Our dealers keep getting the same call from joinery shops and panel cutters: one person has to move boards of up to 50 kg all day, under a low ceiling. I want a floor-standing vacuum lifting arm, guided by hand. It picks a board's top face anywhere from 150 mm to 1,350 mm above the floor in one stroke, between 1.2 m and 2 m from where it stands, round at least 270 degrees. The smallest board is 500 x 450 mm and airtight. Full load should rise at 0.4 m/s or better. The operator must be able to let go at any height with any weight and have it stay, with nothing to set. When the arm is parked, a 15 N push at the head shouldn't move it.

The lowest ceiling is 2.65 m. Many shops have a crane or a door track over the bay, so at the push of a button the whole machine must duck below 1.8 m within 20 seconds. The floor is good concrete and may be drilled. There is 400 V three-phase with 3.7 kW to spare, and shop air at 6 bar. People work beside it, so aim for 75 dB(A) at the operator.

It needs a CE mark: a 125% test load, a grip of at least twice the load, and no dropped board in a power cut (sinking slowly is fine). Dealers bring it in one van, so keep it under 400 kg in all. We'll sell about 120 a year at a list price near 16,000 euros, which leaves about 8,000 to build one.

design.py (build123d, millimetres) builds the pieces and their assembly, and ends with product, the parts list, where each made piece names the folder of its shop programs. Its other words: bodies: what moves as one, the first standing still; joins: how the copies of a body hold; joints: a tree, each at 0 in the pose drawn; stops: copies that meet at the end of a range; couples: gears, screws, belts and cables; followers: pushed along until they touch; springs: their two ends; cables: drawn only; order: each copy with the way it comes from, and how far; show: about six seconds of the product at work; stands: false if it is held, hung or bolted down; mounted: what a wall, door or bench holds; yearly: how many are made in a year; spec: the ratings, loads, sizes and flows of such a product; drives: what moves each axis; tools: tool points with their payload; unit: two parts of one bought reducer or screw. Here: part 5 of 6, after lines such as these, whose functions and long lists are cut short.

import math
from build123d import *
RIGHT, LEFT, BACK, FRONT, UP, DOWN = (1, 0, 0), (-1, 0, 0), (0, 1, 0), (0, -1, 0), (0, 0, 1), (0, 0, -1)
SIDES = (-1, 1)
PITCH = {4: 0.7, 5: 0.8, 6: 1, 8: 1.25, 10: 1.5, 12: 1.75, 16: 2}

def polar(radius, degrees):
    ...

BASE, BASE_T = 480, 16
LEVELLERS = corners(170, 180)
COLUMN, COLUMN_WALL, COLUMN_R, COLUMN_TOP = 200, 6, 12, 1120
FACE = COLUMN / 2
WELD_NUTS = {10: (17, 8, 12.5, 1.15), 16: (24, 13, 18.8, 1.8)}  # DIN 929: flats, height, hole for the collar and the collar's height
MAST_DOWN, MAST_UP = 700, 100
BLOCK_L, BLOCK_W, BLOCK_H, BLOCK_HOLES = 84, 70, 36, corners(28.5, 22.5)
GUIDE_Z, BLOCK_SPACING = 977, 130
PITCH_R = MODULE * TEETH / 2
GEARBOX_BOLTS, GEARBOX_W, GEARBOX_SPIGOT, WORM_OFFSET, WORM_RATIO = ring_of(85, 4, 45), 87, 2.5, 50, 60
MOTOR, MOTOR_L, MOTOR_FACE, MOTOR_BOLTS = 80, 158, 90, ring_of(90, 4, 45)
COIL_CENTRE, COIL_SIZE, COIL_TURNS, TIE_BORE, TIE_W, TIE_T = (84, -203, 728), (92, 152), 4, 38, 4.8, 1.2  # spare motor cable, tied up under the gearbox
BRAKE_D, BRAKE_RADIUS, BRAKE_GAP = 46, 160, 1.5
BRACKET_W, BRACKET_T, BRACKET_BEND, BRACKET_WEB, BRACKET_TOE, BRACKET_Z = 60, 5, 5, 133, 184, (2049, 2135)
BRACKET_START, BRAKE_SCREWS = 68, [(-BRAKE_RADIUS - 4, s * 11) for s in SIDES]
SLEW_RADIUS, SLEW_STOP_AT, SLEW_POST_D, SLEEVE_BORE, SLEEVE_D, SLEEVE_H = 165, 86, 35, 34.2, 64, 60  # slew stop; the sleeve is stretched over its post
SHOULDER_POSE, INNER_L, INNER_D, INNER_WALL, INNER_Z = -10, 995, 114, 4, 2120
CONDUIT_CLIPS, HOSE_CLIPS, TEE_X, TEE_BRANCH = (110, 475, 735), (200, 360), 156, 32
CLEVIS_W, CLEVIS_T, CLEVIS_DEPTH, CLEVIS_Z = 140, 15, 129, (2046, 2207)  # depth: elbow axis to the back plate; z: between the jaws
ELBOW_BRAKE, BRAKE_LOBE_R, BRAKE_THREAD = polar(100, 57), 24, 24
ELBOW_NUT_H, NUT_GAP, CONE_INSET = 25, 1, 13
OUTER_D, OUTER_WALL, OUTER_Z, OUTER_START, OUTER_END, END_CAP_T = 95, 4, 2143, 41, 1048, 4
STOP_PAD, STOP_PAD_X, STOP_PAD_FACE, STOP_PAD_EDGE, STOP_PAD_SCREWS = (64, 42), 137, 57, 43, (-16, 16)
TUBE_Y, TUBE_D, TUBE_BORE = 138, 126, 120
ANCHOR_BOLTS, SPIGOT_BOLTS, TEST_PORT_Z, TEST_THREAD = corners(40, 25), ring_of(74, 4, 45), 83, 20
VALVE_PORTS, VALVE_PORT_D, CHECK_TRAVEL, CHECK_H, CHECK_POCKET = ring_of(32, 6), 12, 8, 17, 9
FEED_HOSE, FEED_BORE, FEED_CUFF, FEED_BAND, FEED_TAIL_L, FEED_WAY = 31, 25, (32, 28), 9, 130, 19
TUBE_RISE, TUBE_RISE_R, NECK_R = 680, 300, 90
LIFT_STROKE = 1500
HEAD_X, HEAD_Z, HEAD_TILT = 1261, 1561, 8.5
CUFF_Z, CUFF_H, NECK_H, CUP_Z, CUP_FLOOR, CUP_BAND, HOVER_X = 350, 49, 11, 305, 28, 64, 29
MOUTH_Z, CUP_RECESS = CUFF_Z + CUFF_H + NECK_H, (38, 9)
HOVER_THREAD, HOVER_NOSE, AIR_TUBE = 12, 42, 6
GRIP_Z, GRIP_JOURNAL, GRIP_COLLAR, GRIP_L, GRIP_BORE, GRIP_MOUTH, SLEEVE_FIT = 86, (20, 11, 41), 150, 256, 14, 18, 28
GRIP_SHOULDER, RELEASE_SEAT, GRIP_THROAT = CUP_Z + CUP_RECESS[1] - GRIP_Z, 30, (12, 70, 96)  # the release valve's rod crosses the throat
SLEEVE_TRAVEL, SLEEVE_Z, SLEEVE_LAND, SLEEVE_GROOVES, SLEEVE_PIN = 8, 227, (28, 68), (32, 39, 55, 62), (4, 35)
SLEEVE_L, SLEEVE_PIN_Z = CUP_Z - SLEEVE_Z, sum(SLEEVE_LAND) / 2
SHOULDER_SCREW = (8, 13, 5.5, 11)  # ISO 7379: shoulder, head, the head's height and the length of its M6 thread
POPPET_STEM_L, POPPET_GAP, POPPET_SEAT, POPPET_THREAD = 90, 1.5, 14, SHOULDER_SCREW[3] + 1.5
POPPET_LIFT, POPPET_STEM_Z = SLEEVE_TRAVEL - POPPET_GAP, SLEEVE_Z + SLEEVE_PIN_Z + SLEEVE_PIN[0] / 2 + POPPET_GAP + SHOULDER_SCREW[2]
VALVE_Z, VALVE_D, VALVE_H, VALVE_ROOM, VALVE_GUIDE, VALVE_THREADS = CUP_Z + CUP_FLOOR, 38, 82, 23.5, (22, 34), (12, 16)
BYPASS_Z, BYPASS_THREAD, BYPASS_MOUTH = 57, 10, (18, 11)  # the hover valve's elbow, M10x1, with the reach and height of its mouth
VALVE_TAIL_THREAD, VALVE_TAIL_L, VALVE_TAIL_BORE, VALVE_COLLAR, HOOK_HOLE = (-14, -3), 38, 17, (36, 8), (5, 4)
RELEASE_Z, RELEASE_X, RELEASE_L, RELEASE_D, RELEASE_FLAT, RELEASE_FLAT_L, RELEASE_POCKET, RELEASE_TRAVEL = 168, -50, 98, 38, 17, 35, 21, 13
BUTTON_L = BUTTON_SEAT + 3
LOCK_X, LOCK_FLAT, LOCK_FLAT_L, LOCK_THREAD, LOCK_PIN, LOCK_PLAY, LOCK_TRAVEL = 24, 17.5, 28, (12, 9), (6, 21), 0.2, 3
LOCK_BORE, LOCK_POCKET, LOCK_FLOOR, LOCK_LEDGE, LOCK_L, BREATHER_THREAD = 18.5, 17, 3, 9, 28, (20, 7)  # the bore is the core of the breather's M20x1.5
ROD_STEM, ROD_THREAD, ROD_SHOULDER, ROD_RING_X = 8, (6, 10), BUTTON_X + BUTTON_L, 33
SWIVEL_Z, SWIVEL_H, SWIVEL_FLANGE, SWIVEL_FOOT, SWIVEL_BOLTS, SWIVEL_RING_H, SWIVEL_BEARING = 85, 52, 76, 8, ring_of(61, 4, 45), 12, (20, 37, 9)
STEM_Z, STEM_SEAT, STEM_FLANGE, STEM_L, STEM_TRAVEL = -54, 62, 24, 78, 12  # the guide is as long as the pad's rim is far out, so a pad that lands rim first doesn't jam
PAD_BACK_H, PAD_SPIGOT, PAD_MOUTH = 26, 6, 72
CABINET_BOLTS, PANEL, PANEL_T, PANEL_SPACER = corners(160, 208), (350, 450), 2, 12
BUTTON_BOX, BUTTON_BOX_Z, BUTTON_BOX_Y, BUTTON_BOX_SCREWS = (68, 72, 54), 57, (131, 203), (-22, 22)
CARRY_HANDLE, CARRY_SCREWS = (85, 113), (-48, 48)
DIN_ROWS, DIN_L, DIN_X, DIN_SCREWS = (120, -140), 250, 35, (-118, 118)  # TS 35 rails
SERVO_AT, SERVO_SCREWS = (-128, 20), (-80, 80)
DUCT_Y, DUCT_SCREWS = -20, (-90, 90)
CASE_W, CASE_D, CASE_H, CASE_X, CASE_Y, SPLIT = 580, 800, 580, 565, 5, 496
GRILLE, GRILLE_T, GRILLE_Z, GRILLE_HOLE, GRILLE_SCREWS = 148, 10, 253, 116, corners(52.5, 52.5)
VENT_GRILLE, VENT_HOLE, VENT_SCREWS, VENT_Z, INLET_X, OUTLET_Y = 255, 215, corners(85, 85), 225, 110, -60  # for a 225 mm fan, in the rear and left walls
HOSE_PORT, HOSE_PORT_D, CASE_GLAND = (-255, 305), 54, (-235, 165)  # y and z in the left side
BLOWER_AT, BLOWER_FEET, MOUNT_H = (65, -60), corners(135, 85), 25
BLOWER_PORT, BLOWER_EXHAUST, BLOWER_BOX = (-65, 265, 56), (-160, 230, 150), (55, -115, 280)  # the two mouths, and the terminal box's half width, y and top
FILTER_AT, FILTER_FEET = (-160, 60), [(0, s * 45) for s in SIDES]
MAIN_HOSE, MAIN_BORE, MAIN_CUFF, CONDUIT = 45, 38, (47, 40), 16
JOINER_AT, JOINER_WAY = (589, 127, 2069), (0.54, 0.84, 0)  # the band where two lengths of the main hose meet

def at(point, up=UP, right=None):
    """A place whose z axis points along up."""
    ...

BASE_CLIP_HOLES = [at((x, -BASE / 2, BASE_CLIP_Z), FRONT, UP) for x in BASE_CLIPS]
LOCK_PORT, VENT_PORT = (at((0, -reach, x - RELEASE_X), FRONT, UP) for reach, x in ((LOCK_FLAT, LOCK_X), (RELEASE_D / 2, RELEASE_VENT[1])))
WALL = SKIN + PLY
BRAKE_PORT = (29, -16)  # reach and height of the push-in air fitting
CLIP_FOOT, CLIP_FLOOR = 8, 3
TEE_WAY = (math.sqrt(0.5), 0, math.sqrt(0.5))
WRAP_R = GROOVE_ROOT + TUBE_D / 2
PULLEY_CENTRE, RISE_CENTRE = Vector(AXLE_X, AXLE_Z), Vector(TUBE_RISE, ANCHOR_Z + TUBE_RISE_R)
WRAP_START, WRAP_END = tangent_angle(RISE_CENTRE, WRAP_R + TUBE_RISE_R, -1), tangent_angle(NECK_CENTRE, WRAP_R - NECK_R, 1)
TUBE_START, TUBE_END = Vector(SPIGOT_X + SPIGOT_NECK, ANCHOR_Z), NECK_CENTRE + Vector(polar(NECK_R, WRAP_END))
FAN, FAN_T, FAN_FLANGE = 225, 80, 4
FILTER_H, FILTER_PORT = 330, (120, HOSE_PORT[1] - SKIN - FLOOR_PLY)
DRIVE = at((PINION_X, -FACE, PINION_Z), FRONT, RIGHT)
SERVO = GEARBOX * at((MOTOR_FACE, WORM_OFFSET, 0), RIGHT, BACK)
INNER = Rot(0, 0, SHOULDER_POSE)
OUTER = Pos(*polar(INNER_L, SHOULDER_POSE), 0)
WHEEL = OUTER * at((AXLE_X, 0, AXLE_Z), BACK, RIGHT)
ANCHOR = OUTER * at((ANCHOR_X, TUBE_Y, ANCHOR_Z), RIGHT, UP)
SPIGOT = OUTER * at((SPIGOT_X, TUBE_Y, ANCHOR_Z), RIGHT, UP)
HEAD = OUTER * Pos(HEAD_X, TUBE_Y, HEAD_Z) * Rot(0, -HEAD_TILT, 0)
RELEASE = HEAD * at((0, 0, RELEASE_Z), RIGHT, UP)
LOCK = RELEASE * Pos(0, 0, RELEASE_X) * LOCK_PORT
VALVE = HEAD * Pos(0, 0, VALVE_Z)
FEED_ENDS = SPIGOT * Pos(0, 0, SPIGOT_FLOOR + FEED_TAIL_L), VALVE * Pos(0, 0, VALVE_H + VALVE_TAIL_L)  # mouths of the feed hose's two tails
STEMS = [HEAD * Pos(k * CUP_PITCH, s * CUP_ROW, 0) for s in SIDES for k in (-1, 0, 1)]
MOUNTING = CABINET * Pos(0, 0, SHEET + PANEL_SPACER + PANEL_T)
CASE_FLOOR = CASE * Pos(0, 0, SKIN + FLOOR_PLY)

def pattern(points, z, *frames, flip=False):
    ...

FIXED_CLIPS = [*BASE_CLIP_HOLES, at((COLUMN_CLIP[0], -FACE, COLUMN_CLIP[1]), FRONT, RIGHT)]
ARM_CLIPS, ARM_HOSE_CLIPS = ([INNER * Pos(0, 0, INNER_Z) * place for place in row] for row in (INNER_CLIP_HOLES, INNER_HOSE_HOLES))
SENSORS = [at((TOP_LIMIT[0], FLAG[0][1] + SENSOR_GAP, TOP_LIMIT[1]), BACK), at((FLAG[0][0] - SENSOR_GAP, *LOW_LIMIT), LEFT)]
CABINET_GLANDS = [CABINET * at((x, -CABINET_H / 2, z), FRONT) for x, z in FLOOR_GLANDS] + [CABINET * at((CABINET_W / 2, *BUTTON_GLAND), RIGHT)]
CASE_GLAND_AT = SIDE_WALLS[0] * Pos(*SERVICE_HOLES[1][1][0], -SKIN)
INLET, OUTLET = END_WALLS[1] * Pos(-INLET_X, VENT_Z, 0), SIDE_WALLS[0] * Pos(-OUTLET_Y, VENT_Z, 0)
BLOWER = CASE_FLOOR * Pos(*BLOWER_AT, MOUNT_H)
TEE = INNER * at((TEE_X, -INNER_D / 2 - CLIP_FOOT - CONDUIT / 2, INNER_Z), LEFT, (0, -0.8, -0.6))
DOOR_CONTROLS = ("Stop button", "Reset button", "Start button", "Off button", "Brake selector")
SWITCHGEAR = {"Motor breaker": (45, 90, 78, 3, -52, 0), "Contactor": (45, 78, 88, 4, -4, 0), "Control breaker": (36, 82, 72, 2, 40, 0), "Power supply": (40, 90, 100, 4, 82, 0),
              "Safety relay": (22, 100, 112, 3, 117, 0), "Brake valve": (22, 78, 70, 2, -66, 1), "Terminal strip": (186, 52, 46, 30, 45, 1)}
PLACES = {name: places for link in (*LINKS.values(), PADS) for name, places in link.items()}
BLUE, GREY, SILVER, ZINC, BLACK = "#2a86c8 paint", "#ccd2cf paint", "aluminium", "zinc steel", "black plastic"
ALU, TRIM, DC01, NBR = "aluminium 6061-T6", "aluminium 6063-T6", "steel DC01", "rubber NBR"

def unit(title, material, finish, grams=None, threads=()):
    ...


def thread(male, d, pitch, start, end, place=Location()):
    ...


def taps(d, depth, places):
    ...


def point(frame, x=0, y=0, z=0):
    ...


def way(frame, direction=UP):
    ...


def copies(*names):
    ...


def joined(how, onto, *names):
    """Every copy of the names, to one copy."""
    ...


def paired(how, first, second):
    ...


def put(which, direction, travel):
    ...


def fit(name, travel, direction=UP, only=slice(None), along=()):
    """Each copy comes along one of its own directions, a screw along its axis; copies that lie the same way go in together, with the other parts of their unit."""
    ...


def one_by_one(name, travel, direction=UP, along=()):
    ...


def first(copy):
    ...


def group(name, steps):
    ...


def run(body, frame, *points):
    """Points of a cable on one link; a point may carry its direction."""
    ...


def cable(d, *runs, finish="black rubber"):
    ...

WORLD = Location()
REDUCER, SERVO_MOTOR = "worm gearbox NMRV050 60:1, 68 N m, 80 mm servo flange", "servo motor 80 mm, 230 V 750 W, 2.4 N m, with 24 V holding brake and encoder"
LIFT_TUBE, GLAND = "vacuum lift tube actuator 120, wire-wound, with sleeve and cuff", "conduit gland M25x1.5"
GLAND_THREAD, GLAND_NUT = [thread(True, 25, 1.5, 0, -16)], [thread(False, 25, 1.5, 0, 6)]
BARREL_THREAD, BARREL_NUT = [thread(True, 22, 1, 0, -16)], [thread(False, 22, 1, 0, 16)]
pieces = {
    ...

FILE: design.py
    **{name: unit("ball bearing 6904-2RS", "steel", "steel") for name in ("Swivel bearing inner", "Swivel bearing outer")},
    **{name: unit("tapered roller bearing 30212", "steel", "steel") for name in ("Shoulder cone", "Shoulder cup")},
    **{name: unit("tapered roller bearing 30208", "steel", "steel") for name in ("Elbow cone", "Elbow cup")},
    "Shoulder seal": unit("radial shaft seal 70x110x8 NBR", NBR, "black rubber"),
    "Elbow seal": unit("radial shaft seal 50x80x7 NBR", NBR, "black rubber"),
    "Swivel seal": unit("radial shaft seal 24x35x7 NBR", NBR, "black rubber"),
    "Spindle nut": unit("lock nut KM12, M60x2", "steel", "steel", threads=[thread(False, 60, 2, 0, 11)]),
    "Tab washer": unit("tab washer MB12", "steel", "steel"),
    "Swivel nut": unit("self-locking bearing nut GUK M20x1", "steel", ZINC, threads=[thread(False, 20, 1, 0, 9.6)]),
    **{name: unit(f"weld nut DIN 929 M{d}", "steel", "steel", threads=[thread(False, d, PITCH[d], -WELD_NUTS[d][3], WELD_NUTS[d][1])]) for name, d in (("Weld nut", 10), ("Stop weld nut", 16))},
    "Bonded seal": unit("bonded sealing washer M5, 5.7x10x1", "steel", ZINC),
    "Pinion key": unit("parallel key DIN 6885 A 8x7x70", "steel", "steel"),
    **{name: unit(f"shoulder screw ISO 7379 8x{length}, M6", "stainless steel", "stainless steel", threads=[thread(True, 6, 1, -length, -length - SHOULDER_SCREW[3])])
       for name, length in (("Valve guide screw", CHECK_H + CHECK_TRAVEL), ("Poppet stem", POPPET_STEM_L))},
    **{name: unit("grease nipple DIN 71412 M10x1", "steel", ZINC, threads=[thread(True, 10, 1, 0, -6)]) for name in ("Grease nipple", "Guide nipple")},
    "Floor anchor": unit("bonded floor anchor bolt M16", "steel", ZINC, threads=[thread(True, 16, 2, 48, 0)]),
    "Mast buffer": unit("rubber buffer 100x45 with M10 stud", "rubber NR", "black rubber", 480, [thread(True, 10, 1.5, 0, -16)]),
    "Slew stop sleeve": unit("polyurethane buffer sleeve 64x60, 90 Shore A, for a 35 mm post", "TPU", "black rubber"),
    "Rail": unit("profile rail HGR25, 1180 long", "steel", "steel"),
    "Guide block": unit("linear guide block HGW25CC with wipers and top grease port", "steel", "steel", 590, taps(8, 14, pattern([(x, y) for y, x in BLOCK_HOLES], BLOCK_H))),
    "Limit sensor": unit("inductive sensor M12x1, 24 V PNP, normally closed, 4 mm", "brass", "nickel", 30, [thread(True, 12, 1, 0, 48)]),

    "Gearbox housing": unit(REDUCER, "aluminium", "#cfd0d6 paint", 2200, taps(8, 14, pattern(GEARBOX_BOLTS, -GEARBOX_W / 2, flip=True)) + taps(6, 16, [at((MOTOR_FACE, WORM_OFFSET + y, z), RIGHT) for y, z in MOTOR_BOLTS])),
    "Gearbox wheel": unit(REDUCER, "steel", "steel", 1100),
    "Gearbox worm": unit(REDUCER, "steel", "steel", 450),
    "Gearbox seal": unit(REDUCER, NBR, "black rubber"),
    "Servo motor": unit(SERVO_MOTOR, "aluminium", "#1c1e24 paint", 2700),
    "Servo rotor": unit(SERVO_MOTOR, "steel", "steel", 750),
    "Shoulder brake": unit("pneumatic pad brake, 40 bore, 750 N at 6 bar, spring return", "aluminium", SILVER, 220, taps(5, 10, pattern([(x + BRAKE_RADIUS, y) for x, y in BRAKE_SCREWS], 0))),
    "Elbow brake": unit("pneumatic pad brake, 40 bore, 750 N at 6 bar, spring return, M24x1.5 nose", "aluminium", "#25282c anodised aluminium", 290, [thread(True, BRAKE_THREAD, 1.5, 0, CLEVIS_T)]),
    **{name: unit("conduit clip 16", "PA6", BLACK) for name in ("Frame clip", "Arm clip")},
    "Hose clip": unit("hose clip 45", "PA6", BLACK),
    "Conduit tee": unit("conduit Y-piece 16", "PA6", BLACK),
    "Coil tie": unit("cable tie 4.8x200", "PA6", "white plastic"),
    "Coil hanger": unit("cable tie 4.8x300", "PA6", "white plastic"),
    "Test plug": unit("knurled screw plug M20x1.5 with sealing ring", "PA6", BLACK, threads=[thread(True, TEST_THREAD, 1.5, 0, -14)]),
    "Hover valve": unit("needle throttle M12x1.5, 3.5 mm, with lock nut and a push-in mouth for 6 mm tube", "brass", BLACK, threads=[thread(True, HOVER_THREAD, 1.5, 0, -10)]),
    "Hover elbow": unit("push-in swivel elbow M10x1 for 6 mm tube", "brass", "nickel", threads=[thread(True, BYPASS_THREAD, 1, 0, -6)]),
    "Lock breather": unit("breather plug M20x1.5 with sintered filter", "brass", "nickel", threads=[thread(True, BREATHER_THREAD[0], 1.5, 0, -BREATHER_THREAD[1])]),
    "Vacuum gauge": unit("vacuum gauge 40 mm, -1 to 0 bar, M10x1", "ABS", BLACK, 60, [thread(True, 10, 1, 0, -9)]),
    "Lift tube": unit(LIFT_TUBE, "rubber", "#12141c rubber", 1900),
    "Lift tube collar": unit(LIFT_TUBE, "rubber", "#7c7e88 rubber", 100),
    "Lift tube neck": unit(LIFT_TUBE, "rubber", "#7c7e88 rubber", 50),
    "Lift tube cuff": unit(LIFT_TUBE, "rubber", "#7c7e88 rubber", 200),
    "Tube band": {**unit("worm-drive hose clamp 110-130", "stainless steel", "stainless steel", 45), "flexible": True},
    "Cuff band": {**unit("worm-drive hose clamp 120-140, coated", "stainless steel", BLACK, 60), "flexible": True},
    "Hose band": unit("worm-drive hose clamp 16-27", "stainless steel", "stainless steel", 12),
    **{name: unit("screw-on end cuff for a wire-wound hose of 38 bore", "rubber", "black rubber") for name in ("Case hose cuff", "Arm hose cuff")},
    **{name: unit("worm-drive hose clamp 40-60", "stainless steel", "stainless steel", 28) for name in ("Case hose band", "Arm hose band", "Joiner band")},
    **{name: unit("end cuff for a wire-wound polyurethane stretch hose of 25 bore, 1:4, for -900 mbar", "rubber", "black rubber") for name in ("Arm feed cuff", "Head feed cuff")},
    **{name: unit("worm-drive hose clamp 25-40", "stainless steel", "stainless steel", 15) for name in ("Arm feed band", "Head feed band")},
    "Hose grommet": unit("rubber grommet 46x54 for a 9 mm wall", "rubber", "black rubber"),
    **{name: unit("corrugated vacuum hose, 18 bore, polyurethane", "TPU", "#1d1d22 plastic") for name in ("Low pad hose", "High pad hose", "Middle pad hose")},

    "Door seal": unit("EPDM foam sealing strip 10x30, self-adhesive", "foam", "black rubber"),
    "Earth stud": unit("earth weld stud M4 with ring lug, serrated lock washer and nut", "steel", "copper"),
    "Earth lug": unit("ring lug M5 with serrated lock washer", "copper", "copper"),
    "Door hinge": unit("cabinet hinge 38x60", "steel", ZINC),
    "Door lock": unit("quarter-turn lock M22", "zinc", "chrome", threads=BARREL_THREAD),
    "Lock cam": unit("lock nut M22 with cam", "zinc", ZINC, threads=BARREL_NUT),
    "Stop button": unit("emergency stop button 22 mm, turn to release", "PA6", "red plastic", threads=BARREL_THREAD),
    **{f"{job.title()} button": unit(f"push button 22 mm, {job}", "PA6", f"{colour} plastic", threads=BARREL_THREAD) for job, colour in (("reset", "blue"), ("start", "green"), ("off", "black"))},
    "Brake selector": unit("selector switch head 22 mm", "PA6", BLACK, threads=BARREL_THREAD),
    "Contact block": unit("contact block, two poles, 24 V 3 A", "PA6", "dark grey plastic", 45, BARREL_NUT),
    "Isolator handle": unit("isolator handle 22 mm, lockable", "PA6", "red plastic", threads=BARREL_THREAD),
    "Isolator": unit("main switch, three poles, 400 V 25 A", "PA6", "grey plastic", 210, BARREL_NUT),
    "Carry handle": unit("bridge handle 120 with M5 inserts", "PA6", "#3a444c plastic", threads=taps(5, 9, pattern([(x, 0) for x in CARRY_SCREWS], 0, flip=True))),
    "Panel spacer": unit("weld bush M6, 12x12", "steel", "steel", threads=[thread(False, 6, 1, PANEL_SPACER, 0)]),
    "DIN rail": unit("DIN rail TS 35x7.5, 250 long", "steel", ZINC),
    "Wire duct": unit("slotted wire duct 40x60, 250 long", "PVC", "grey plastic"),
    "Servo drive": unit("servo drive 230 V 750 W, 12 A peak, with safe torque off and brake output", "aluminium", "dark grey plastic", 1200),
    "Motor breaker": unit("motor circuit breaker 400 V 4-6.3 A, DIN rail clip", "PA6", "light grey plastic", 280),
    "Contactor": unit("contactor 400 V 12 A with holding contact, 24 V coil, DIN rail clip", "PA6", "grey plastic", 350),
    "Control breaker": unit("circuit breaker, two poles, 230 V C10, DIN rail clip", "PA6", "white plastic", 220),
    "Power supply": unit("power supply 230 V to 24 V 2.5 A 60 W, DIN rail clip", "PC", "blue plastic", 310),
    "Safety relay": unit("safety relay 24 V, two channels, DIN rail clip", "PA6", "yellow plastic", 200),
    "Brake valve": unit("solenoid valve 3/2, normally open, 24 V 2 W, with inlet check valve, DIN rail clip", "aluminium", SILVER, 150),
    "Terminal strip": unit("terminal blocks 2.5 mm2, 30 ways with earth terminals, DIN rail clip", "PA6", "beige plastic", 330),
    "Button box": unit("push-button box 68x72, one place, IP65", "ABS", "#c9c9d0 plastic", 130,
                       taps(4, 9, pattern([(0, y) for y in BUTTON_BOX_SCREWS], 0, flip=True)) + [thread(False, 22, 1, BUTTON_BOX[2], BUTTON_BOX[2] - 4)]
                       + [thread(False, 25, 1.5, 0, -10, at((0, s * BUTTON_BOX[1] / 2, BUTTON_BOX[2] / 2), (0, s, 0))) for s in SIDES]),
    "Mast button": unit("push button 22 mm, hold to run, 24 V", "PA6", BLACK, threads=[thread(True, 22, 1, 0, -8)]),
    **{name: unit(GLAND, "PA6", BLACK, threads=GLAND_THREAD) for name in ("Box gland", "Cabinet gland", "Case gland")},
    **{name: unit("gland nut M25x1.5", "PA6", BLACK, threads=GLAND_NUT) for name in ("Cabinet gland nut", "Case gland nut")},

    "Ball corner": unit("flight case ball corner", "steel", "chrome"),
    "Rim brace": unit("flight case corner brace", "steel", "chrome"),
    "Edge clamp": unit("flight case edge clamp", "steel", "chrome"),
    "Case foot": unit("rubber case foot 24x7.5 with steel washer", "rubber", "black rubber"),
    "Handle dish": unit("recessed sprung case handle 160x96", "steel", "chrome", 340),
    "Handle grip": unit("recessed sprung case handle 160x96", "rubber", "black rubber"),
    "Latch": unit("butterfly latch", "steel", "chrome", 150),
    "Latch keeper": unit("butterfly latch keeper", "steel", "chrome"),
    "Grille": unit("louvred grille 148 with M4 inserts", "ABS", "#dcdce2 plastic", threads=taps(4, 7.8, pattern(GRILLE_SCREWS, 0, flip=True))),
    "Large grille": unit("louvred grille 255 with M5 inserts", "ABS", "#dcdce2 plastic", 330, taps(5, 7.8, pattern(VENT_SCREWS, 0, flip=True))),
    "Case fan": unit("fan 225x80, 230 V 70 W, 800 m3/h", "aluminium", "#202226 paint", 1900),
    "Blower mount": unit("rubber mount 40x25, M8", "rubber NR", "black rubber", 75, [thread(False, 8, 1.25, 0, 13), thread(True, 8, 1.25, MOUNT_H + 16, MOUNT_H)]),
    "Blower": unit("dry rotary vane vacuum pump 400 V 2.2 kW, 50 m3/h free, 38 m3/h at -600 mbar, with silencer and thermal switch", "aluminium", "#a9adb2 paint", 39000),
    "Filter": unit("inline vacuum filter, 38 mm tails, paper cartridge", "steel", "#202226 paint", 2800, taps(8, 13, pattern(FILTER_FEET, 0, flip=True)) + [thread(False, 33, 2, FILTER_H, FILTER_H - 14)]),
    "Relief valve": unit("vacuum relief valve M33x2, set to -700 mbar", "aluminium", SILVER, 300, [thread(True, 33, 2, 0, -14)]),
}
# Threads that join two made pieces
for name, threads in {
    "Base plate": taps(12, BASE_T, pattern(LEVELLERS, BASE_T)), "Elbow pin": [thread(True, 36, 1.5, 0, 26)], "Elbow nut": [thread(False, 36, 1.5, 0, ELBOW_NUT_H)],
    "Valve cup": [thread(False, 25, 1.5, CUP_RECESS[1], CUP_FLOOR)], "Grip": [thread(True, 20, 1, 0, 9), thread(True, 25, 1.5, GRIP_L, GRIP_SHOULDER + 3)],
    "Valve body": [thread(False, 25, 1.5, 0, VALVE_THREADS[0]), thread(False, 25, 1.5, VALVE_H, VALVE_H - VALVE_THREADS[1])], "Valve tail": [thread(True, 25, 1.5, *VALVE_TAIL_THREAD)],
    "Release rod": [thread(True, ROD_THREAD[0], 1, ROD_SHOULDER - ROD_THREAD[1], ROD_SHOULDER - 2)], "Release button": [thread(False, ROD_THREAD[0], 1, BUTTON_L, BUTTON_L - ROD_THREAD[1] - 2)],
    "Release body": [thread(False, LOCK_THREAD[0], 1, 0, -LOCK_THREAD[1], LOCK_PORT)], "Lock cylinder": [thread(True, LOCK_THREAD[0], 1, -LOCK_THREAD[1], -2)],
    "Pad plunger": [thread(True, 10, 1, 0, 12)], "Pad back": [thread(False, 10, 1, PAD_BACK_H, 12)],
}.items():
    pieces[name]["threads"] = threads

PAD_HOSES = list(zip(copies("Low pad hose", "High pad hose", "Middle pad hose"), (1, 4, 3, 6, 2, 5)))  # each hose and its pad

# Steel is MAG welded, the mast's tube to its flange with full penetration; the suction frame is TIG welded airtight.
joins = [
    *joined("weld", "Base plate-1", "Column", "Gusset"), *joined("weld", "Column-1", "Gusset", "Cabinet strap", "Sensor plate", "Weld nut", "Stop weld nut", "Cover lug"),
    *joined("weld", "Mast tube-1", "Rail pad", "Rack pad", "Limit flag", "Mast flange", "Mast rib"), *joined("weld", "Mast flange-1", "Rail pad", "Mast rib"), ["Mast rib-1", "Rack pad-1", "weld"],
    *joined("press", "Rack pad-1", "Rack dowel"), *joined("linked", "Gearbox housing-1", "Coil hanger"),
    *joined("press", "Pinion housing-1", "Pinion bearing outer"), *joined("press", "Pinion shaft-1", "Pinion bearing inner"),
    *joined("weld", "Shoulder disc-1", "Slew post"), *joined("press", "Slew post-1", "Slew stop sleeve"),
    *joined("press", "Spindle-1", "Spindle flange"), *joined("press", "Hub-1", "Shoulder cup", "Shoulder seal"),
    *joined("weld", "Hub-1", "Inner arm", "Arm gusset", "Brake bracket", "Bracket stay", "Bracket rib"), *joined("weld", "Brake bracket-1", "Bracket stay", "Bracket rib", "Stop plate"),
    *joined("weld", "Inner arm-1", "Arm gusset", "Clevis back"), *joined("weld", "Clevis back-1", "Clevis jaw"), *joined("weld", "Clevis jaw-1", "Brake lug"),
    *joined("weld", "Barrel-1", "Elbow disc", "Outer arm"), *joined("press", "Barrel-1", "Elbow cup", "Elbow seal"),
    *joined("weld", "Outer arm-1", "Arm end cap", "Near cheek", "Far cheek", "Anchor plate"), *joined("weld", "Far cheek-1", "Guard hoop"),
    *joined("press", "Pulley-1", "Pulley bearing outer"),
    ["Lift tube collar-1", "Lift tube-1", "glue"],  # the collar is the hem of the bought tube's sleeve
    *[[cuff, tail, "press"] for cuff, tail in zip(copies("Case hose cuff", "Arm hose cuff"), ("Blower-1", "Filter-1", "Filter-1", "Blower-1", "Tube anchor-1"))],
    *paired("clamp", "Case hose band", "Case hose cuff"), *paired("clamp", "Arm hose band", "Arm hose cuff"), *joined("press", "Hose panel-1", "Hose grommet"),
    ["Lift tube-1", "Tube spigot-1", "press"], ["Tube band-1", "Lift tube-1", "clamp"], ["Lift tube cuff-1", "Valve cup-1", "press"], ["Cuff band-1", "Lift tube cuff-1", "clamp"],
    *joined("press", "Tube spigot-1", "Feed tail"), *joined("press", "Feed tail-1", "Arm feed cuff"), *joined("press", "Valve tail-1", "Head feed cuff"),
    *paired("clamp", "Arm feed band", "Arm feed cuff"), *paired("clamp", "Head feed band", "Head feed cuff"), *joined("press", "Control sleeve-1", "Sleeve pin"),
    *joined("press", "Grip-1", "Release body"), ["Release seal-1", "Release button-1", "glue"], ["Lock seal-1", "Lock piston-1", "glue"], *joined("press", "Swivel housing-1", "Swivel bearing outer", "Swivel seal"),
    *joined("weld", "Beam-1", "Single branch", "Double branch", "Gauge boss", "Tool post"), *joined("weld", "Tool post-1", "Tool flange"),
    *[[plug, tube, "weld"] for plug, tube in zip(copies("Tube plug"), ("Beam-1", "Beam-1", "Double branch-1", "Single branch-1", "Single branch-2", "Double branch-2"))],
    *[[tail, tube, "weld"] for tail, tube in zip(copies("Hose tail"), ("Double branch-1", "Single branch-1", "Single branch-2", "Double branch-2", "Double branch-1", "Double branch-2"))],
    *[[f"Pad rail-{k}", tube, "weld"] for k, tube in ((1, "Double branch-1"), (1, "Single branch-2"), (2, "Single branch-1"), (2, "Double branch-2"))],
    *[join for k, (hose, stem) in enumerate(PAD_HOSES, 1)
      for join in ([hose, f"Hose tail-{k}", "press"], [hose, f"Pad guide-{stem}", "press"], [f"Hose band-{k}", hose, "clamp"], [f"Hose band-{6 + stem}", hose, "clamp"])],
    *paired("glue", "Pad lip", "Pad back"),
    *joined("weld", "Cabinet shell-1", "Cabinet roof", "Cabinet floor", "Panel spacer"), *joined("glue", "Cabinet door-1", "Door seal"), *joined("press", "Mounting panel-1", "Clinch nut"),
    ["Earth stud-1", "Cabinet shell-1", "weld"], ["Earth stud-2", "Cabinet door-1", "weld"],
    *[[f"{name}-1", f"DIN rail-{sizes[-1] + 1}", "clamp"] for name, sizes in SWITCHGEAR.items()],
    *[[side, end, "weld"] for side in copies("Stand side") for end in copies("Stand end")],
    *[[leg, rail, "weld"] for leg, rail in zip(copies("Stand leg"), ("Stand side-1", "Stand end-1", "Stand side-2", "Stand end-2"))],
    *[[foot, f"Stand {rail}", "rests"] for foot, rail in zip(copies("Case foot"), ("end-2", "end-1", "side-2", "side-2", "side-1", "side-1"))],
    *paired("glue", "End lining", "End panel"), *paired("glue", "Fan lining", "Fan panel"), *paired("glue", "Hose lining", "Hose panel"), *paired("glue", "Vent lining", "Vent panel"), *paired("glue", "Lid lining", "Lid top"),
]

HEAD_UP, HEAD_DOWN, HEAD_RIGHT, HEAD_LEFT = (way(HEAD, direction) for direction in (UP, DOWN, RIGHT, LEFT))
ARM_OUT = way(INNER, RIGHT)
SLEW_GAP = math.degrees(math.asin((BRACKET_W + SLEEVE_D) / 2 / SLEW_RADIUS))
SLEW = [round(SLEW_STOP_AT - 180 - SHOULDER_POSE + angle, 1) for angle in (SLEW_GAP, 360 - SLEW_GAP)]
FOLD = 180 - math.degrees(math.atan2(CLEVIS_W / 2, CLEVIS_DEPTH) + math.asin(STOP_PAD_FACE / math.hypot(CLEVIS_W / 2, CLEVIS_DEPTH)))
ELBOW_RANGE = [round(SHOULDER_POSE + s * FOLD, 2) for s in SIDES]
TUBE_MOUTH = Pos(*point(HEAD, z=MOUTH_Z))
PINION_TURN = math.degrees(1 / PITCH_R)  # degrees for each mm of mast

# Use: let go, the sleeve centres itself and shuts the lift tube off from both the blower and the air, so any load from 0 to 50 kg stands, with or without power, and nothing is set for its weight.
# Pushed up, the sleeve opens the lift valve, and the head rises at up to 0.55 m/s. Pulled down, it lets air in, and the head sinks at up to 0.12 m/s empty, 0.2 with 10 kg and 0.43 with 50 kg.
# The hover valve is shut for airtight loads; for porous ones it passes a little air round the lift valve to make up their leak. It never opens to the outside, and the sleeve's ports outdo it under a load; wide open, it can nearly match them with the empty head, which then hardly sinks.
# The release valve moves only when the head has landed and the tube is slack. Its button puts the pads on; its cap cuts them off and vents them, and the sleeve then lifts the empty head away.
# Shoulder and elbow are swung by hand and parked by their brakes, with 48 and 30 N m; the mast runs only while one of its buttons is held.
joints = [
    {"name": "mast", "type": "slide", "on": "frame", "moves": "mast", "at": [0, 0, GUIDE_Z], "axis": UP, "range": [-MAST_DOWN, MAST_UP]},
    {"name": "pinion", "type": "hinge", "on": "frame", "moves": "pinion", "at": point(DRIVE), "axis": BACK},
    {"name": "rotor", "type": "hinge", "on": "frame", "moves": "rotor", "at": point(SERVO), "axis": RIGHT},
    {"name": "shoulder", "type": "hinge", "on": "mast", "moves": "inner arm", "at": [0, 0, INNER_Z], "axis": UP, "range": SLEW, "holds_by": "hand"},
    {"name": "elbow", "type": "hinge", "on": "inner arm", "moves": "outer arm", "at": point(OUTER, z=OUTER_Z), "axis": UP, "range": ELBOW_RANGE, "holds_by": "hand"},
    {"name": "pulley", "type": "hinge", "on": "outer arm", "moves": "pulley", "at": point(WHEEL, z=TUBE_Y), "axis": BACK},
    {"name": "check valve", "type": "slide", "on": "outer arm", "moves": "check valve", "at": point(SPIGOT, z=(CHECK_POCKET - CHECK_H) / 2), "axis": LEFT, "range": [0, CHECK_TRAVEL], "holds_by": "load"},
    {"name": "lift", "type": "cord", "on": "outer arm", "moves": "tube neck", "at": point(TUBE_MOUTH), "axis": DOWN, "range": [0, LIFT_STROKE], "after": {"mast": MAST_UP}},
    {"name": "tube bend", "type": "hinge", "on": "tube neck", "moves": "head", "at": point(HEAD, z=CUFF_Z + CUFF_H), "axis": BACK, "range": [0, HEAD_TILT], "flexes": "Lift tube neck-1"},
    {"name": "control sleeve", "type": "slide", "on": "head", "moves": "control sleeve", "at": point(HEAD, z=SLEEVE_Z + SLEEVE_PIN_Z), "axis": HEAD_DOWN, "range": [-SLEEVE_TRAVEL, SLEEVE_TRAVEL]},
    {"name": "lift valve", "type": "slide", "on": "head", "moves": "lift valve", "at": point(VALVE, z=sum(VALVE_GUIDE) / 2), "axis": HEAD_UP, "range": [0, POPPET_LIFT]},
    {"name": "release", "type": "slide", "on": "head", "moves": "release valve", "at": point(RELEASE), "axis": HEAD_RIGHT, "range": [0, RELEASE_TRAVEL], "holds_by": ["Release O-ring-1", "Release body-1"]},
    {"name": "release lock", "type": "slide", "on": "head", "moves": "release lock", "at": point(LOCK), "axis": way(LOCK, DOWN), "range": [0, LOCK_TRAVEL], "holds_by": "load"},
    {"name": "swivel", "type": "hinge", "on": "head", "moves": "suction frame", "at": point(HEAD, z=SWIVEL_Z + SWIVEL_H / 2), "axis": HEAD_UP, "holds_by": "hand"},
    *[{"name": f"pad {k}", "type": "slide", "on": "suction frame", "moves": f"pad {k}", "at": point(stem, z=STEM_Z + STEM_SEAT / 2), "axis": HEAD_UP, "range": [0, STEM_TRAVEL]} for k, stem in enumerate(STEMS, 1)],
]
stops = [{"joint": joint, "at": value, "between": [a, b]} for joint, value, a, b in [
    ("mast", -MAST_DOWN, "Mast foot-1", "Mast buffer-1"), ("mast", MAST_UP, "Limit flag-1", "Mast stop bolt-1"),
    *[("shoulder", angle, "Stop plate-1", "Slew stop sleeve-1") for angle in SLEW],
    *[("elbow", angle, pad, "Clevis back-1") for angle, pad in zip(ELBOW_RANGE, copies("Stop pad"))],
    ("check valve", 0, "Check disc-1", "Tube spigot-1"), ("check valve", CHECK_TRAVEL, "Check disc-1", "Valve guide screw-1"),
    *[("control sleeve", s * SLEEVE_TRAVEL, "Sleeve pin-1", "Grip-1") for s in SIDES],
    ("lift valve", 0, "Poppet-1", "Valve body-1"),
    ("release", 0, "Release cap-1", "Release body-1"), ("release", RELEASE_TRAVEL, "Release seal-1", "Release body-1"),
    ("release lock", 0, "Lock piston-1", "Lock breather-1"), ("release lock", LOCK_TRAVEL, "Lock seal-1", "Lock cylinder-1"),
    *[(f"pad {k}", value, f"{name}-{k}", f"Pad guide-{k}") for k in range(1, 7) for value, name in ((0, "Pad plunger"), (STEM_TRAVEL, "Pad back"))],
]]


def spring(copy, lower, upper, sizes):
    name, _, k = copy.rpartition("-")
    place = PLACES[name][int(k) - 1]
    return {"copy": copy, "from": [lower, point(place)], "to": [upper, point(place, z=sizes["fitted_length"])]}


LOWER, UPPER = slice(0, 1), slice(1, 2)
DIAGONAL, SPACE_DIAGONAL = (-0.7071, -0.7071, 0), (-0.5774, -0.5774, -0.5774)


def case_trim(top):
    """Angles, corners, braces and clamps of the case's body or its lid."""
    half = lambda name: slice(len(PLACES[name]) // 2 * top, len(PLACES[name]) // 2 * (top + 1))
    return [*fit("Short angle", 40, DIAGONAL, half("Short angle")), *fit("Long angle", 40, DIAGONAL, half("Long angle")), *fit("Lid angle" if top else "Upright angle", 40, DIAGONAL),
            *fit("Ball corner", 60, SPACE_DIAGONAL, half("Ball corner")), *fit("Rim brace", 50, DIAGONAL, half("Rim brace")), *fit("Edge clamp", 50, DIAGONAL, half("Edge clamp"))]


# The mast goes into the column, and its guides and drive are bolted on, with the column lying on trestles; the anchors are set last
order = [
    *group("column", [*first("Column-1"), *fit("Weld nut", 15), *fit("Stop weld nut", 20), *fit("Cover lug", 40)]),
    *first("Base plate-1"), *put("@column", UP, 30), *one_by_one("Gusset", 30, (0.7071, 0.7071, 0)), *fit("Cabinet strap", 20), *fit("Sensor plate", 20),
    *fit("Floor anchor", 60), *fit("Levelling nut", 20), *fit("Levelling screw", 60), *fit("Anchor washer", 40), *fit("Anchor nut", 40), *fit("Mast buffer", COLUMN_TOP + 20),
    *group("mast", [*first("Mast tube-1"), *fit("Rail pad", 20), *fit("Rack pad", 20), *put(copies("Limit flag"), BACK, 50), *fit("Mast flange", 20), *fit("Mast rib", 30, RIGHT),
                    *fit("Rail", 30), *fit("Rail screw", 30), *fit("Rack dowel", 40), *fit("Rack", 40), *fit("Rack screw", 30),
                    *put("Guide block-2 + Guide block-4", DOWN, 340), *put("Guide block-1 + Guide block-3", DOWN, 200), *fit("Mast foot", 10), *fit("Mast foot screw", 20)]),
    *put("@mast", UP, 380), *fit("Guide packer", 30), *fit("Guide plate", 20), *fit("Block bolt", 40), *fit("Guide bolt", 30), *fit("Guide nipple", 20), *fit("Mast stop bolt", 50),
    *[{"put": [cover], "path": [[0, 0, 70], [s * FACE, 0, 0]]} for cover, s in zip(copies("Column cover"), (1, -1))], *fit("Cover screw", 40), *fit("Earth lug", 10), *fit("Earth screw", 20),
    *fit("Limit sensor", 60), *fit("Sensor nut", 30),
    *group("mast drive", [*first("Pinion housing-1"), *fit("Pinion bearing outer", 20, DOWN, along=["Pinion bearing inner"]), *fit("Drive plate", 20, DOWN), *fit("Pinion shaft", 170, DOWN),
                          *fit("Pinion spacer", 110), *fit("Pinion key", 20), *fit("Gearbox housing", 110, along=["Gearbox wheel", "Gearbox worm", "Gearbox seal"]), *fit("Gearbox screw", 60),
                          *fit("Pinion washer", 10), *fit("Pinion screw", 30), *fit("Servo motor", 50, along=["Servo rotor"]), *fit("Motor screw", 170)]),
    *put("@mast drive", FRONT, 60), *fit("Drive washer", 20), *fit("Drive bolt", 30),
    *group("disc", [*first("Shoulder disc-1"), *fit("Slew post", 20)]), *put("@disc", UP, 20), *group("spindle", [*first("Spindle-1"), *fit("Spindle flange", 220), *fit("Spindle screw", 30)]), *put("@spindle", UP, 30),
    *fit("Shoulder washer", 20), *fit("Shoulder bolt", 60), *fit("Slew stop sleeve", 70),
    *group("inner arm", [*first("Hub-1"), *fit("Inner arm", 50, RIGHT), *fit("Arm gusset", 30, (0.7071, -0.7071, 0)), *fit("Bracket stay", 30, LEFT), *fit("Brake bracket", 30, LEFT), *fit("Bracket rib", 40),
                         *fit("Stop plate", 20, DOWN), *fit("Clevis back", 20), *fit("Clevis jaw", 20), *fit("Brake lug", 20, DOWN),
                         *fit("Shoulder cup", 50, DOWN, along=["Shoulder cone"]), *fit("Shoulder seal", 20, DOWN)]),
    *put("@inner arm", UP, 200), *fit("Tab washer", 30), *fit("Spindle nut", 30), *fit("Hub cap", 30), *fit("Cap screw", 50), *fit("Shoulder brake", 60, LEFT), *fit("Brake screw", 30),
    *group("outer arm", [*first("Barrel-1"), *fit("Elbow disc", 50, DOWN), *fit("Outer arm", 40, RIGHT), *fit("Arm end cap", 20), *fit("Far cheek", 20, DOWN), *fit("Guard hoop", 150, RIGHT), *fit("Near cheek", 20), *fit("Anchor plate", 20),
                         *fit("Elbow cup", 40, DOWN, along=["Elbow cone"]), *fit("Elbow seal", 20, DOWN), *fit("Stop pad", 20), *fit("Stop pad screw", 20)]),
    *put("@outer arm", ARM_OUT, 220), *fit("Elbow pin", 240), *fit("Pin screw", 30), *fit("Elbow spacer", 70, DOWN), *fit("Elbow nut", 40, DOWN), *fit("Nut set screw", 30), *fit("Grease nipple", 20), *fit("Elbow brake", 60, DOWN),
    *fit("Axle", 270), *fit("Axle washer", 10), *fit("Axle screw", 30, only=LOWER),
    *group("pulley", [*first("Pulley-1"), *fit("Pulley bearing outer", 30, DOWN, LOWER, ["Pulley bearing inner"]), *fit("Pulley spacer", 130), *fit("Pulley bearing outer", 30, UP, UPPER, ["Pulley bearing inner"])]),
    {"put": ["@pulley"], "from": BACK, "travel": 140}, *fit("Pulley washer", 20), *fit("Axle screw", 30, only=UPPER),
    *group("anchor", [*first("Tube spigot-1"), *fit("Spigot O-ring", 15, DOWN), *fit("Check disc", 10, DOWN), *fit("Check spring", 20, DOWN), *fit("Valve guide screw", 40), *fit("Tube anchor", 50, DOWN), *fit("Bonded seal", 110), *fit("Spigot screw", 130), *fit("Test plug", 20),
                      *fit("Feed tail", 120), *fit("Arm feed cuff", 40), *fit("Arm feed band", 30), *fit("Arm hose cuff", 50, DOWN), *fit("Arm hose band", 30, DOWN)]),
    *put("@anchor", DOWN, 80), *fit("Anchor screw", 40),
    {"put": copies("Lift tube", "Lift tube collar", "Lift tube neck", "Lift tube cuff"), "in_place": "threaded"}, {"put": copies("Tube band"), "in_place": "opened"},
    *group("suction frame", [*first("Beam-1"), *fit("Single branch", 20, RIGHT), *fit("Double branch", 20, RIGHT), *fit("Tube plug", 10), *fit("Hose tail", 20), *fit("Gauge boss", 10), *fit("Pad rail", 20, DOWN),
                             *fit("Tool post", 20), *fit("Tool flange", 20), *fit("Pad guide", 70, DOWN), *fit("Pad guide nut", 60), *fit("Pad plunger", 120), *fit("Pad spring", 60, DOWN),
                             *fit("Pad back", 30, DOWN), *fit("Pad lip", 20, DOWN), *fit("Vacuum gauge", 20)]),
    *group("swivel", [*first("Swivel housing-1"), *fit("Swivel bearing outer", 50, DOWN, UPPER, ["Swivel bearing inner"]), *fit("Swivel ring", 40, DOWN, UPPER), *fit("Swivel spacer", 40, DOWN),
                      *fit("Swivel bearing outer", 30, DOWN, LOWER, ["Swivel bearing inner"]), *fit("Swivel seal", 20)]),
    *group("lift valve", [*first("Valve body-1"), *fit("Poppet spring", 80, DOWN), *fit("Poppet stem", 120), *fit("Poppet", 50), *fit("Valve tail", 20), *fit("Hover elbow", 10)]),
    *group("release lock", [*first("Lock cylinder-1"), *fit("Lock spring", 30), *group("lock piston", [*first("Lock piston-1"), *fit("Lock seal", 25, DOWN)]), *put("@lock piston", way(LOCK), 45), *fit("Lock breather", 15)]),
    *group("head", [*first("Grip-1"), *put("Release body-1", HEAD_DOWN, 110), *put("@swivel", HEAD_DOWN, 60),
                    *fit("Swivel nut", 30), *fit("Swivel ring", 30, DOWN, LOWER), *fit("Swivel O-ring", 10, DOWN), *put("@suction frame", HEAD_DOWN, 30), *one_by_one("Swivel screw", 30),
                    *group("release rod", [*first("Release rod-1"), *fit("Release O-ring", 20), *fit("Release cap", 10), *fit("Release screw", 20)]), *put("@release rod", HEAD_RIGHT, 110),
                    *group("release button", [*first("Release button-1"), *fit("Release seal", 10)]), *put("@release button", HEAD_LEFT, 20), *put("@release lock", way(LOCK), 20),
                    *fit("Sleeve spring", 110, only=LOWER), *fit("Control sleeve", 120), *fit("Sleeve pin", 40), *fit("Sleeve spring", 60, only=UPPER), *fit("Valve cup", 40), *put("@lift valve", HEAD_UP, 125),
                    *fit("Hover valve", 50), *fit("Head feed cuff", 40), *fit("Head feed band", 30),
                    *[step for k, (hose, stem) in enumerate(PAD_HOSES, 1)
                      for step in (*group(f"hose {k}", [*first(hose), *put([f"Hose band-{k}", f"Hose band-{6 + stem}"], HEAD_DOWN, 20)]), *put(f"@hose {k}", HEAD_UP, 30))]]),
    *put("@head", HEAD_DOWN, 120), {"put": copies("Cuff band"), "in_place": "opened"},
    *fit("Arm clip", 20), *fit("Hose clip", 20), *fit("Arm clip screw", 70), *fit("Frame clip", 20), *fit("Frame clip screw", 40),
    *put("Conduit tee-1", FRONT, 40), *fit("Joiner band", 30), {"put": copies("Coil tie", "Coil hanger"), "in_place": "tied"},

    *group("cabinet", [*first("Cabinet shell-1"), *fit("Earth stud", 240, only=LOWER), *fit("Panel spacer", 240), *fit("Cabinet roof", 40, DOWN), *fit("Cabinet floor", 40, DOWN), *fit("Carry handle", 10), {"put": copies("Carry handle screw"), "path": [[0, 0, -35], [-260, 0, 0]]},
                       *one_by_one("Button box", 10), {"put": copies("Button box screw"), "path": [[0, 35, 0], [-260, 0, 0]]}, *fit("Mast button", 20), *fit("Box gland", 30), *fit("Cabinet gland", 30), *fit("Cabinet gland nut", 20)]),
    *put("@cabinet", LEFT, 30), *fit("Cabinet washer", 240), *fit("Cabinet bolt", 240),
    *group("mounting panel", [*first("Mounting panel-1"), *fit("Clinch nut", 10), *fit("DIN rail", 20), *fit("Wire duct", 20), *fit("Servo drive", 20), *fit("Panel screw", 170),
                              *[step for name in SWITCHGEAR for step in fit(name, 260, RIGHT)]]),
    *put("@mounting panel", LEFT, 240), *fit("Mounting screw", 240),
    *group("door", [*first("Cabinet door-1"), *fit("Door seal", 30, DOWN), *fit("Earth stud", 30, only=UPPER), *[step for name in ("Door lock", *DOOR_CONTROLS, "Isolator handle", "Lock cam", "Contact block", "Isolator") for step in fit(name, 30)]]),
    {"put": ["@door"], "path": [[0, 14, 0], [-80, 0, 0]]}, *fit("Door hinge", 10), *fit("Hinge rivet", 10),

    *group("stand", [*first("Stand side-1"), *put("Stand end-1", BACK, 60), *put("Stand end-2", FRONT, 60), *put("Stand side-2", LEFT, 60), *fit("Stand leg", 20, DOWN)]), *put("@stand", UP, 30),
    *group("case", [*first("Case floor-1"), *fit("Hose panel", 20), *fit("Vent panel", 20), *fit("End panel", 20), *fit("Fan panel", 20), *fit("Long tongue rim", 40, FRONT), *fit("Short tongue rim", 40, FRONT), *case_trim(False),
                    *fit("Handle dish", 20, along=["Handle grip"]), *fit("Body rivet", 20), *fit("Floor rivet", 20), *fit("Case foot", 10, DOWN), *fit("Foot rivet", 20), *fit("Panel rivet", 20),
                    *fit("Grille", 20), *fit("Grille screw", 20), *fit("Large grille", 20), *fit("Outlet screw", 30), *fit("Case fan", 20), *fit("Fan screw", 100),
                    *fit("Hose grommet", 20), *fit("Case gland", 30), *fit("Case gland nut", 20),
                    *fit("End lining", 30, DOWN), *fit("Fan lining", 100, DOWN), *fit("Hose lining", 30, DOWN), *fit("Vent lining", 30, DOWN),
                    *fit("Blower mount", 500), *fit("Blower", 500), *fit("Blower nut", 20), *fit("Filter", 500), *fit("Relief valve", 30),
                    *one_by_one("Case hose cuff", 50, DOWN), *one_by_one("Case hose band", 30, DOWN), *fit("Floor washer", 10), *fit("Floor bolt", 30)]),
    *put("@case", UP, 70),
    *group("lid", [*first("Lid top-1"), *fit("Lid side", 20), *fit("Lid end", 20), *fit("Long groove rim", 40, FRONT), *fit("Short groove rim", 40, FRONT), *case_trim(True),
                   *fit("Latch keeper", 10), *fit("Lid rivet", 20), *fit("Lid lining", 90, DOWN)]),
    *put("@lid", UP, 20), *fit("Latch", 20), *fit("Latch rivet", 20),
]


def terminal(name, pole, side):
    """Where a wire enters a device on the rails, from above (1) or below (-1)."""
    width, height, depth, poles, x, row = SWITCHGEAR[name]
    return x + (pole - (poles + 1) / 2) * width / poles, DIN_ROWS[row] + side * height / 2, depth / 2


def leaving(name, pole, side):
    return (*terminal(name, pole, side), (0, side, 0))


def entering(name, pole, side):
    return (*terminal(name, pole, side), (0, -side, 0))


def panel_wire(colour, *points, d=3):
    return cable(d, run("frame", MOUNTING, *points), finish=colour + " plastic")


def ducted(colour, start, end, height):
    """A wire between two terminals that face the duct, through its nearest slots."""
    ends = terminal(*start), terminal(*end)
    slots = [DIN_X + 10 + 20 * round((x - DIN_X - 10) / 20) for x, *_ in ends]
    sides, along = (start[2], end[2]), math.copysign(1, slots[1] - slots[0])
    inside = [(slot + along * s * 18, DUCT_Y, height, (along, 0, 0)) for slot, s in zip(slots, (1, -1))] if slots[0] != slots[1] else []
    mouths = [(slot, DUCT_Y - side * 20, height, (0, s * side, 0)) for slot, side, s in zip(slots, sides, (1, -1))]
    return panel_wire(colour, leaving(*start), mouths[0], *inside, mouths[1], entering(*end))


def through_gland(body, place, inward=True, side=0):
    """Both mouths of a gland's bore."""
    return run(body, place, *[(side, 0, z, DOWN if inward else UP) for z in (30, -18)[::1 if inward else -1]])


def through_clip(body, place, d, along):
    return run(body, place, (0, 0, CLIP_FOOT + d / 2, along))


def door_lead(colour, lane, start, end, d=3):
    """From a control along the door, through a slack loop that hangs beside the hinges, to a device's upper terminal."""
    x, y, z = start
    loop_x, top = -158 - 5 * lane, min(y - 18, 122 - 3 * lane)
    across, row = terminal(*end, 1)[0], SWITCHGEAR[end[0]][-1]
    door = [(x, y, z, DOWN), *([(x - 32, top, z - 18)] if x > -100 else []), (loop_x + 32, top - 12, 182), (loop_x, top - 55, 195, FRONT)]
    loop = [(loop_x, -125, 195, FRONT), (loop_x, -170, 150, DOWN), (loop_x, -125, 105, BACK)]
    wall = [(loop_x + 45, -85, 95), (across - 15, -72, 62)] if row else [(loop_x, 160, 105, BACK), (loop_x + 45, 208, 92), (across - 22, 206, 66)]
    return panel_wire(colour, *door, *loop, *wall, entering(*end, 1), d=d)


def motor_cable(d, start, socket, drive_socket, side):
    """From the servo drive down through its gland, in spare turns hung under the gearbox, and up to the motor."""
    (x, y, z), (wide, high) = COIL_CENTRE, COIL_SIZE
    spare = [(x + side + 5 * k + polar(wide - 10 * k, a)[0], y + start - 3 * (k + a / 360), z + side + 12 * k + polar(high - 14 * k, a)[1]) for k in range(COIL_TURNS) for a in range(0, 360, 45)]
    return cable(d, run("frame", MOUNTING, *drive_socket), through_gland("frame", CABINET_GLANDS[1], False, side),
                 run("frame", WORLD, (-232, -182 + side, 286), (-136, -205 + side, 297), (-37, -215 + side, 339), (40, -215 + side, 415), (140 + side, y + start, 570), *spare,
                     (163 + side, y - 6, 765), (147 + side, y - 6, 838), (138, -222 + side, 925), (143, -224 + side, 1000), (152, -208 + side, 1058)),
                 run("frame", SERVO, *socket))


TUBE_WRAP = [Vector(polar(WRAP_R, WRAP_START + (WRAP_END - WRAP_START) * k / 3)) for k in range(4)]
FEED_RUN = [tuple(p) for p in (RISE_CENTRE - PULLEY_CENTRE - Vector(polar(TUBE_RISE_R, WRAP_START)), *TUBE_WRAP, (TUBE_WRAP[-1] + TUBE_END - PULLEY_CENTRE) / 2)]  # along the lift tube's centre line
BRAKE_CONDUIT_END = (-220, -50, 2004, (-0.3, 0.92, 0.25))

# Electrics
# Rails: 400 V 3~ N PE, 16 A, from the mains cable through the isolator; 230 V 10 A from the control breaker; 24 V 2.5 A from the power supply.
# Blower, 2.2 kW, 4.9 A: motor breaker and contactor, 4 x 1.5 mm2 in the base conduit, which also holds its thermal switch's pair and the case fan's 230 V.
# Contactor's coil, in series: safety relay, off button, start button with the holding contact across it, and the blower's thermal switch.
# Servo motor, 4.2 A and 12 A peak, with its 24 V brake: servo drive, power cable 4 x 1.5 + 2 x 0.5 mm2. Encoder: servo drive, encoder cable.
# Limit sensors, 24 V: the drive's two limit inputs, one lead each. Mast buttons: the drive's jog inputs, through the button conduit.
# Shoulder and elbow brakes, shop air at 6 bar: brake valve, 24 V 0.1 A through the selector, and a 6 mm tube in the jib conduit. Without power the valve opens and the brakes go on.
# Stop button, two channels: safety relay, which drops the contactor, the brake valve and the drive's safe torque off. The check valve shuts and the centred sleeve has no way open,
# so the load stays gripped and creeps down by the fits' leak alone, about 10 mm/s with 50 kg; the sleeve still lowers it, but can't lift. Reset button: the safety relay's reset, which starts nothing.
# Earth: terminal strip to studs on the shell and the door and a screw in the column, and a core in each motor's cable.
cables = [
    # Vacuum: the hot exhaust out through the case's wall; blower, filter, jib and the lift tube's paid-out length
    cable(MAIN_HOSE, run("frame", BLOWER, (*BLOWER_EXHAUST, LEFT)), run("frame", PLACES["Hose grommet"][1], (0, 0, 3, UP))),
    cable(MAIN_HOSE, run("frame", BLOWER, (*BLOWER_PORT, BACK)), run("frame", CASE_FLOOR, (-24, 300, 112), (-80, 338, 186), (-137, 298, 261),
                         (FILTER_AT[0], FILTER_AT[1] + FILTER_PORT[0], FILTER_PORT[1], FRONT))),
    cable(MAIN_HOSE, run("frame", CASE_FLOOR, (FILTER_AT[0], FILTER_AT[1] - FILTER_PORT[0], FILTER_PORT[1], FRONT), (-197, -205, FILTER_PORT[1]), (-CASE_W / 2, HOSE_PORT[0], FILTER_PORT[1], LEFT)),
          run("frame", WORLD, (60, -275, 427), (-68, -290, 503), (-153, -295, 604), (-213, -285, 733), (-239, -250, 859), (-244, -190, 1029)),
          run("mast", WORLD, (-208, 10, 1470), (-191, 130, 1740)), run("inner arm", WORLD, (-181, 240, 1941), (-103, 235, 2079), (0, 182, 2132)),
          *[through_clip("inner arm", place, MAIN_HOSE, BACK) for place in ARM_HOSE_CLIPS],
          # Behind the elbow the hose bows out by the length that the full fold takes
          run("inner arm", WORLD, (473, 26, 2100), (*JOINER_AT, JOINER_WAY), (675, 263, 2073), (812, 335, 2045), (957, 277, 2034)),
          run("outer arm", WORLD, (1054, 149, 2038), (1140, 25, 2078), (1218, -21, 2136)), run("outer arm", ANCHOR, (0, 0, 0, UP))),
    cable(TUBE_BORE - 4, run("outer arm", TUBE_MOUTH, (0, 0, 0)), run("tube neck", TUBE_MOUTH, (0, 0, -NECK_H)), finish="#12141c rubber"),
    # Inside the lift tube: the feed hose over the pulley, its stretching end, and the hover valve's tube
    cable(FEED_HOSE, run("outer arm", FEED_ENDS[0], (0, 0, 0, UP)), run("outer arm", PLACES["Lift tube"][0], *FEED_RUN)),
    cable(FEED_HOSE, run("outer arm", PLACES["Lift tube"][0], FEED_RUN[-1]), run("head", FEED_ENDS[1], (0, 0, 0))),
    cable(AIR_TUBE, run("head", PLACES["Hover valve"][0], (0, 0, -HOVER_NOSE, DOWN)), run("head", VALVE, (HOVER_X, 0, 30, UP), (HOVER_X, 22, 52, BACK), (0, 48, 55, LEFT)), run("head", PLACES["Hover elbow"][0], (0, *BYPASS_MOUTH, FRONT))),

    # Supply, blower and fan
    cable(13, run("frame", WORLD, (-300, 420, 7), (-290, 230, 12), (-271, 110, 80), (-222, 58, 204)), through_gland("frame", CABINET_GLANDS[2]), run("frame", MOUNTING, entering("Terminal strip", 3, -1))),
    cable(CONDUIT, run("frame", MOUNTING, leaving("Terminal strip", 27, -1)), through_gland("frame", CABINET_GLANDS[0], False), run("frame", WORLD, (-183, -145, 255), (-223, -200, 154), (-256, -246, 70), (-222, -256, 16)),
          *[through_clip("frame", place, CONDUIT, FRONT) for place in BASE_CLIP_HOLES], run("frame", WORLD, (172, -255, 45), (176, -250, 112), (162, -240, 186), (190, -232, 246)),
          through_gland("frame", CASE_GLAND_AT), run("frame", CASE_FLOOR, (-190, -230, 168), (-100, -195, 255)), run("frame", BLOWER, (-BLOWER_BOX[0], BLOWER_BOX[1], BLOWER_BOX[2] - 25, RIGHT))),
    cable(5, run("frame", BLOWER, (0, BLOWER_BOX[1], BLOWER_BOX[2], UP)), run("frame", CASE_FLOOR, (68, -110, 365), (80, 220, 385), (INLET_X, 335, 375)), run("frame", INLET, (0, FAN / 2 - 1.5, -WALL - FAN_T / 2, FRONT))),

    # Mast motor, its encoder and the limit sensors
    motor_cable(8, 12, [(MOTOR / 2 + 7, 0, 68, UP)], [(SERVO_AT[0] - 13, SERVO_AT[1] - 60, 156, FRONT), (-70, -120, 156), (90, -175, 150)], -4),
    motor_cable(6, 0, [(MOTOR / 2 + 4, 20, 80), (MOTOR / 2 + 5, 4, 124, UP)], [(SERVO_AT[0] + 13, SERVO_AT[1] - 60, 155, FRONT), (-60, -105, 170), (95, -160, 162)], 4),
    *[cable(4, run("frame", sensor, (0, 0, 56, UP)), run("frame", WORLD, *route, (-140, 215, 420), (-150, 205, 310), (-170, 165, 275)), through_gland("frame", CABINET_GLANDS[3], side=side),
            run("frame", MOUNTING, (SERVO_AT[0] + 14 + side, SERVO_AT[1] - 72, 120, BACK)))
      for sensor, route, side in zip(SENSORS, ([(-50, 170, 860), (-100, 212, 760)], [(-145, 75, 1110), (-135, 175, 930), (-125, 214, 760)]), (-5, 5))],

    # Mast buttons and the jib's brakes
    cable(CONDUIT, run("frame", MOUNTING, leaving("Terminal strip", 15, 1), (46, -72, 52), (68, -36, 80), (115, DUCT_Y, 58)), through_gland("frame", CABINET_GLANDS[-1], False), run("frame", WORLD, (-158, -262, 605)), through_gland("frame", PLACES["Box gland"][0])),
    cable(CONDUIT, through_gland("frame", PLACES["Box gland"][1], False), run("frame", WORLD, (-166, -222, 925), (-128, -185, 972), (-80, -135, 1005)), through_clip("frame", FIXED_CLIPS[2], CONDUIT, BACK),
          # Behind the mast the conduit bows out by the length that the full slew takes with the mast up
          run("frame", WORLD, (-81, -106, 1157)), run("mast", WORLD, (-132, 50, 1460), (-235, 250, 1675), (-237, 370, 1848)), run("inner arm", WORLD, (-192, 290, 2055), (-154, 80, 2173), (-70, -70, 2145), (25, -96, 2120)),
          *[through_clip("inner arm", place, CONDUIT, FRONT) for place in ARM_CLIPS], run("inner arm", WORLD, (795, -225, 2090), (891, -255, 2003), (965, -250, 1966), (1060, -200, 1968), (1112, -135, 1998)),
          run("inner arm", PLACES["Elbow brake"][0], (BRAKE_PORT[0], 0, BRAKE_PORT[1], LEFT))),
    # The shoulder brake's branch stays outside the slew stop's track, and its bare tube turns in behind the stop plate
    cable(CONDUIT, run("inner arm", TEE, (*Vector(TEE_WAY) * TEE_BRANCH, TEE_WAY)),
          run("inner arm", WORLD, (85, -157, 2088), (80, -218, 2053), (48, -245, 1996), (-22, -234, 1963), (-88, -206, 1957), (-146, -164, 1966), (-190, -110, 1984), BRAKE_CONDUIT_END)),
    cable(AIR_TUBE, run("inner arm", WORLD, BRAKE_CONDUIT_END, (-224, 8, 2016)), run("inner arm", PLACES["Shoulder brake"][0], (-BRAKE_PORT[0], 0, BRAKE_PORT[1], RIGHT))),
    cable(10, run("frame", WORLD, (-330, 420, 5), (-318, 250, 10), (-290, 150, 90), (-245, 98, 220)), through_gland("frame", CABINET_GLANDS[4]), run("frame", MOUNTING, entering("Brake valve", 1, -1))),
    cable(AIR_TUBE, run("frame", MOUNTING, leaving("Brake valve", 1, 1), (-45, -62, 72), (40, -45, 88), (120, -28, 74)), run("frame", CABINET_GLANDS[-1], (0, 6, -16, UP))),

    # In the cabinet
    door_lead("black", 0, (-14, 17, 166), ("Terminal strip", 3), d=6),
    door_lead("black", 1, (-14, 63, 166), ("Motor breaker", 1), d=6),
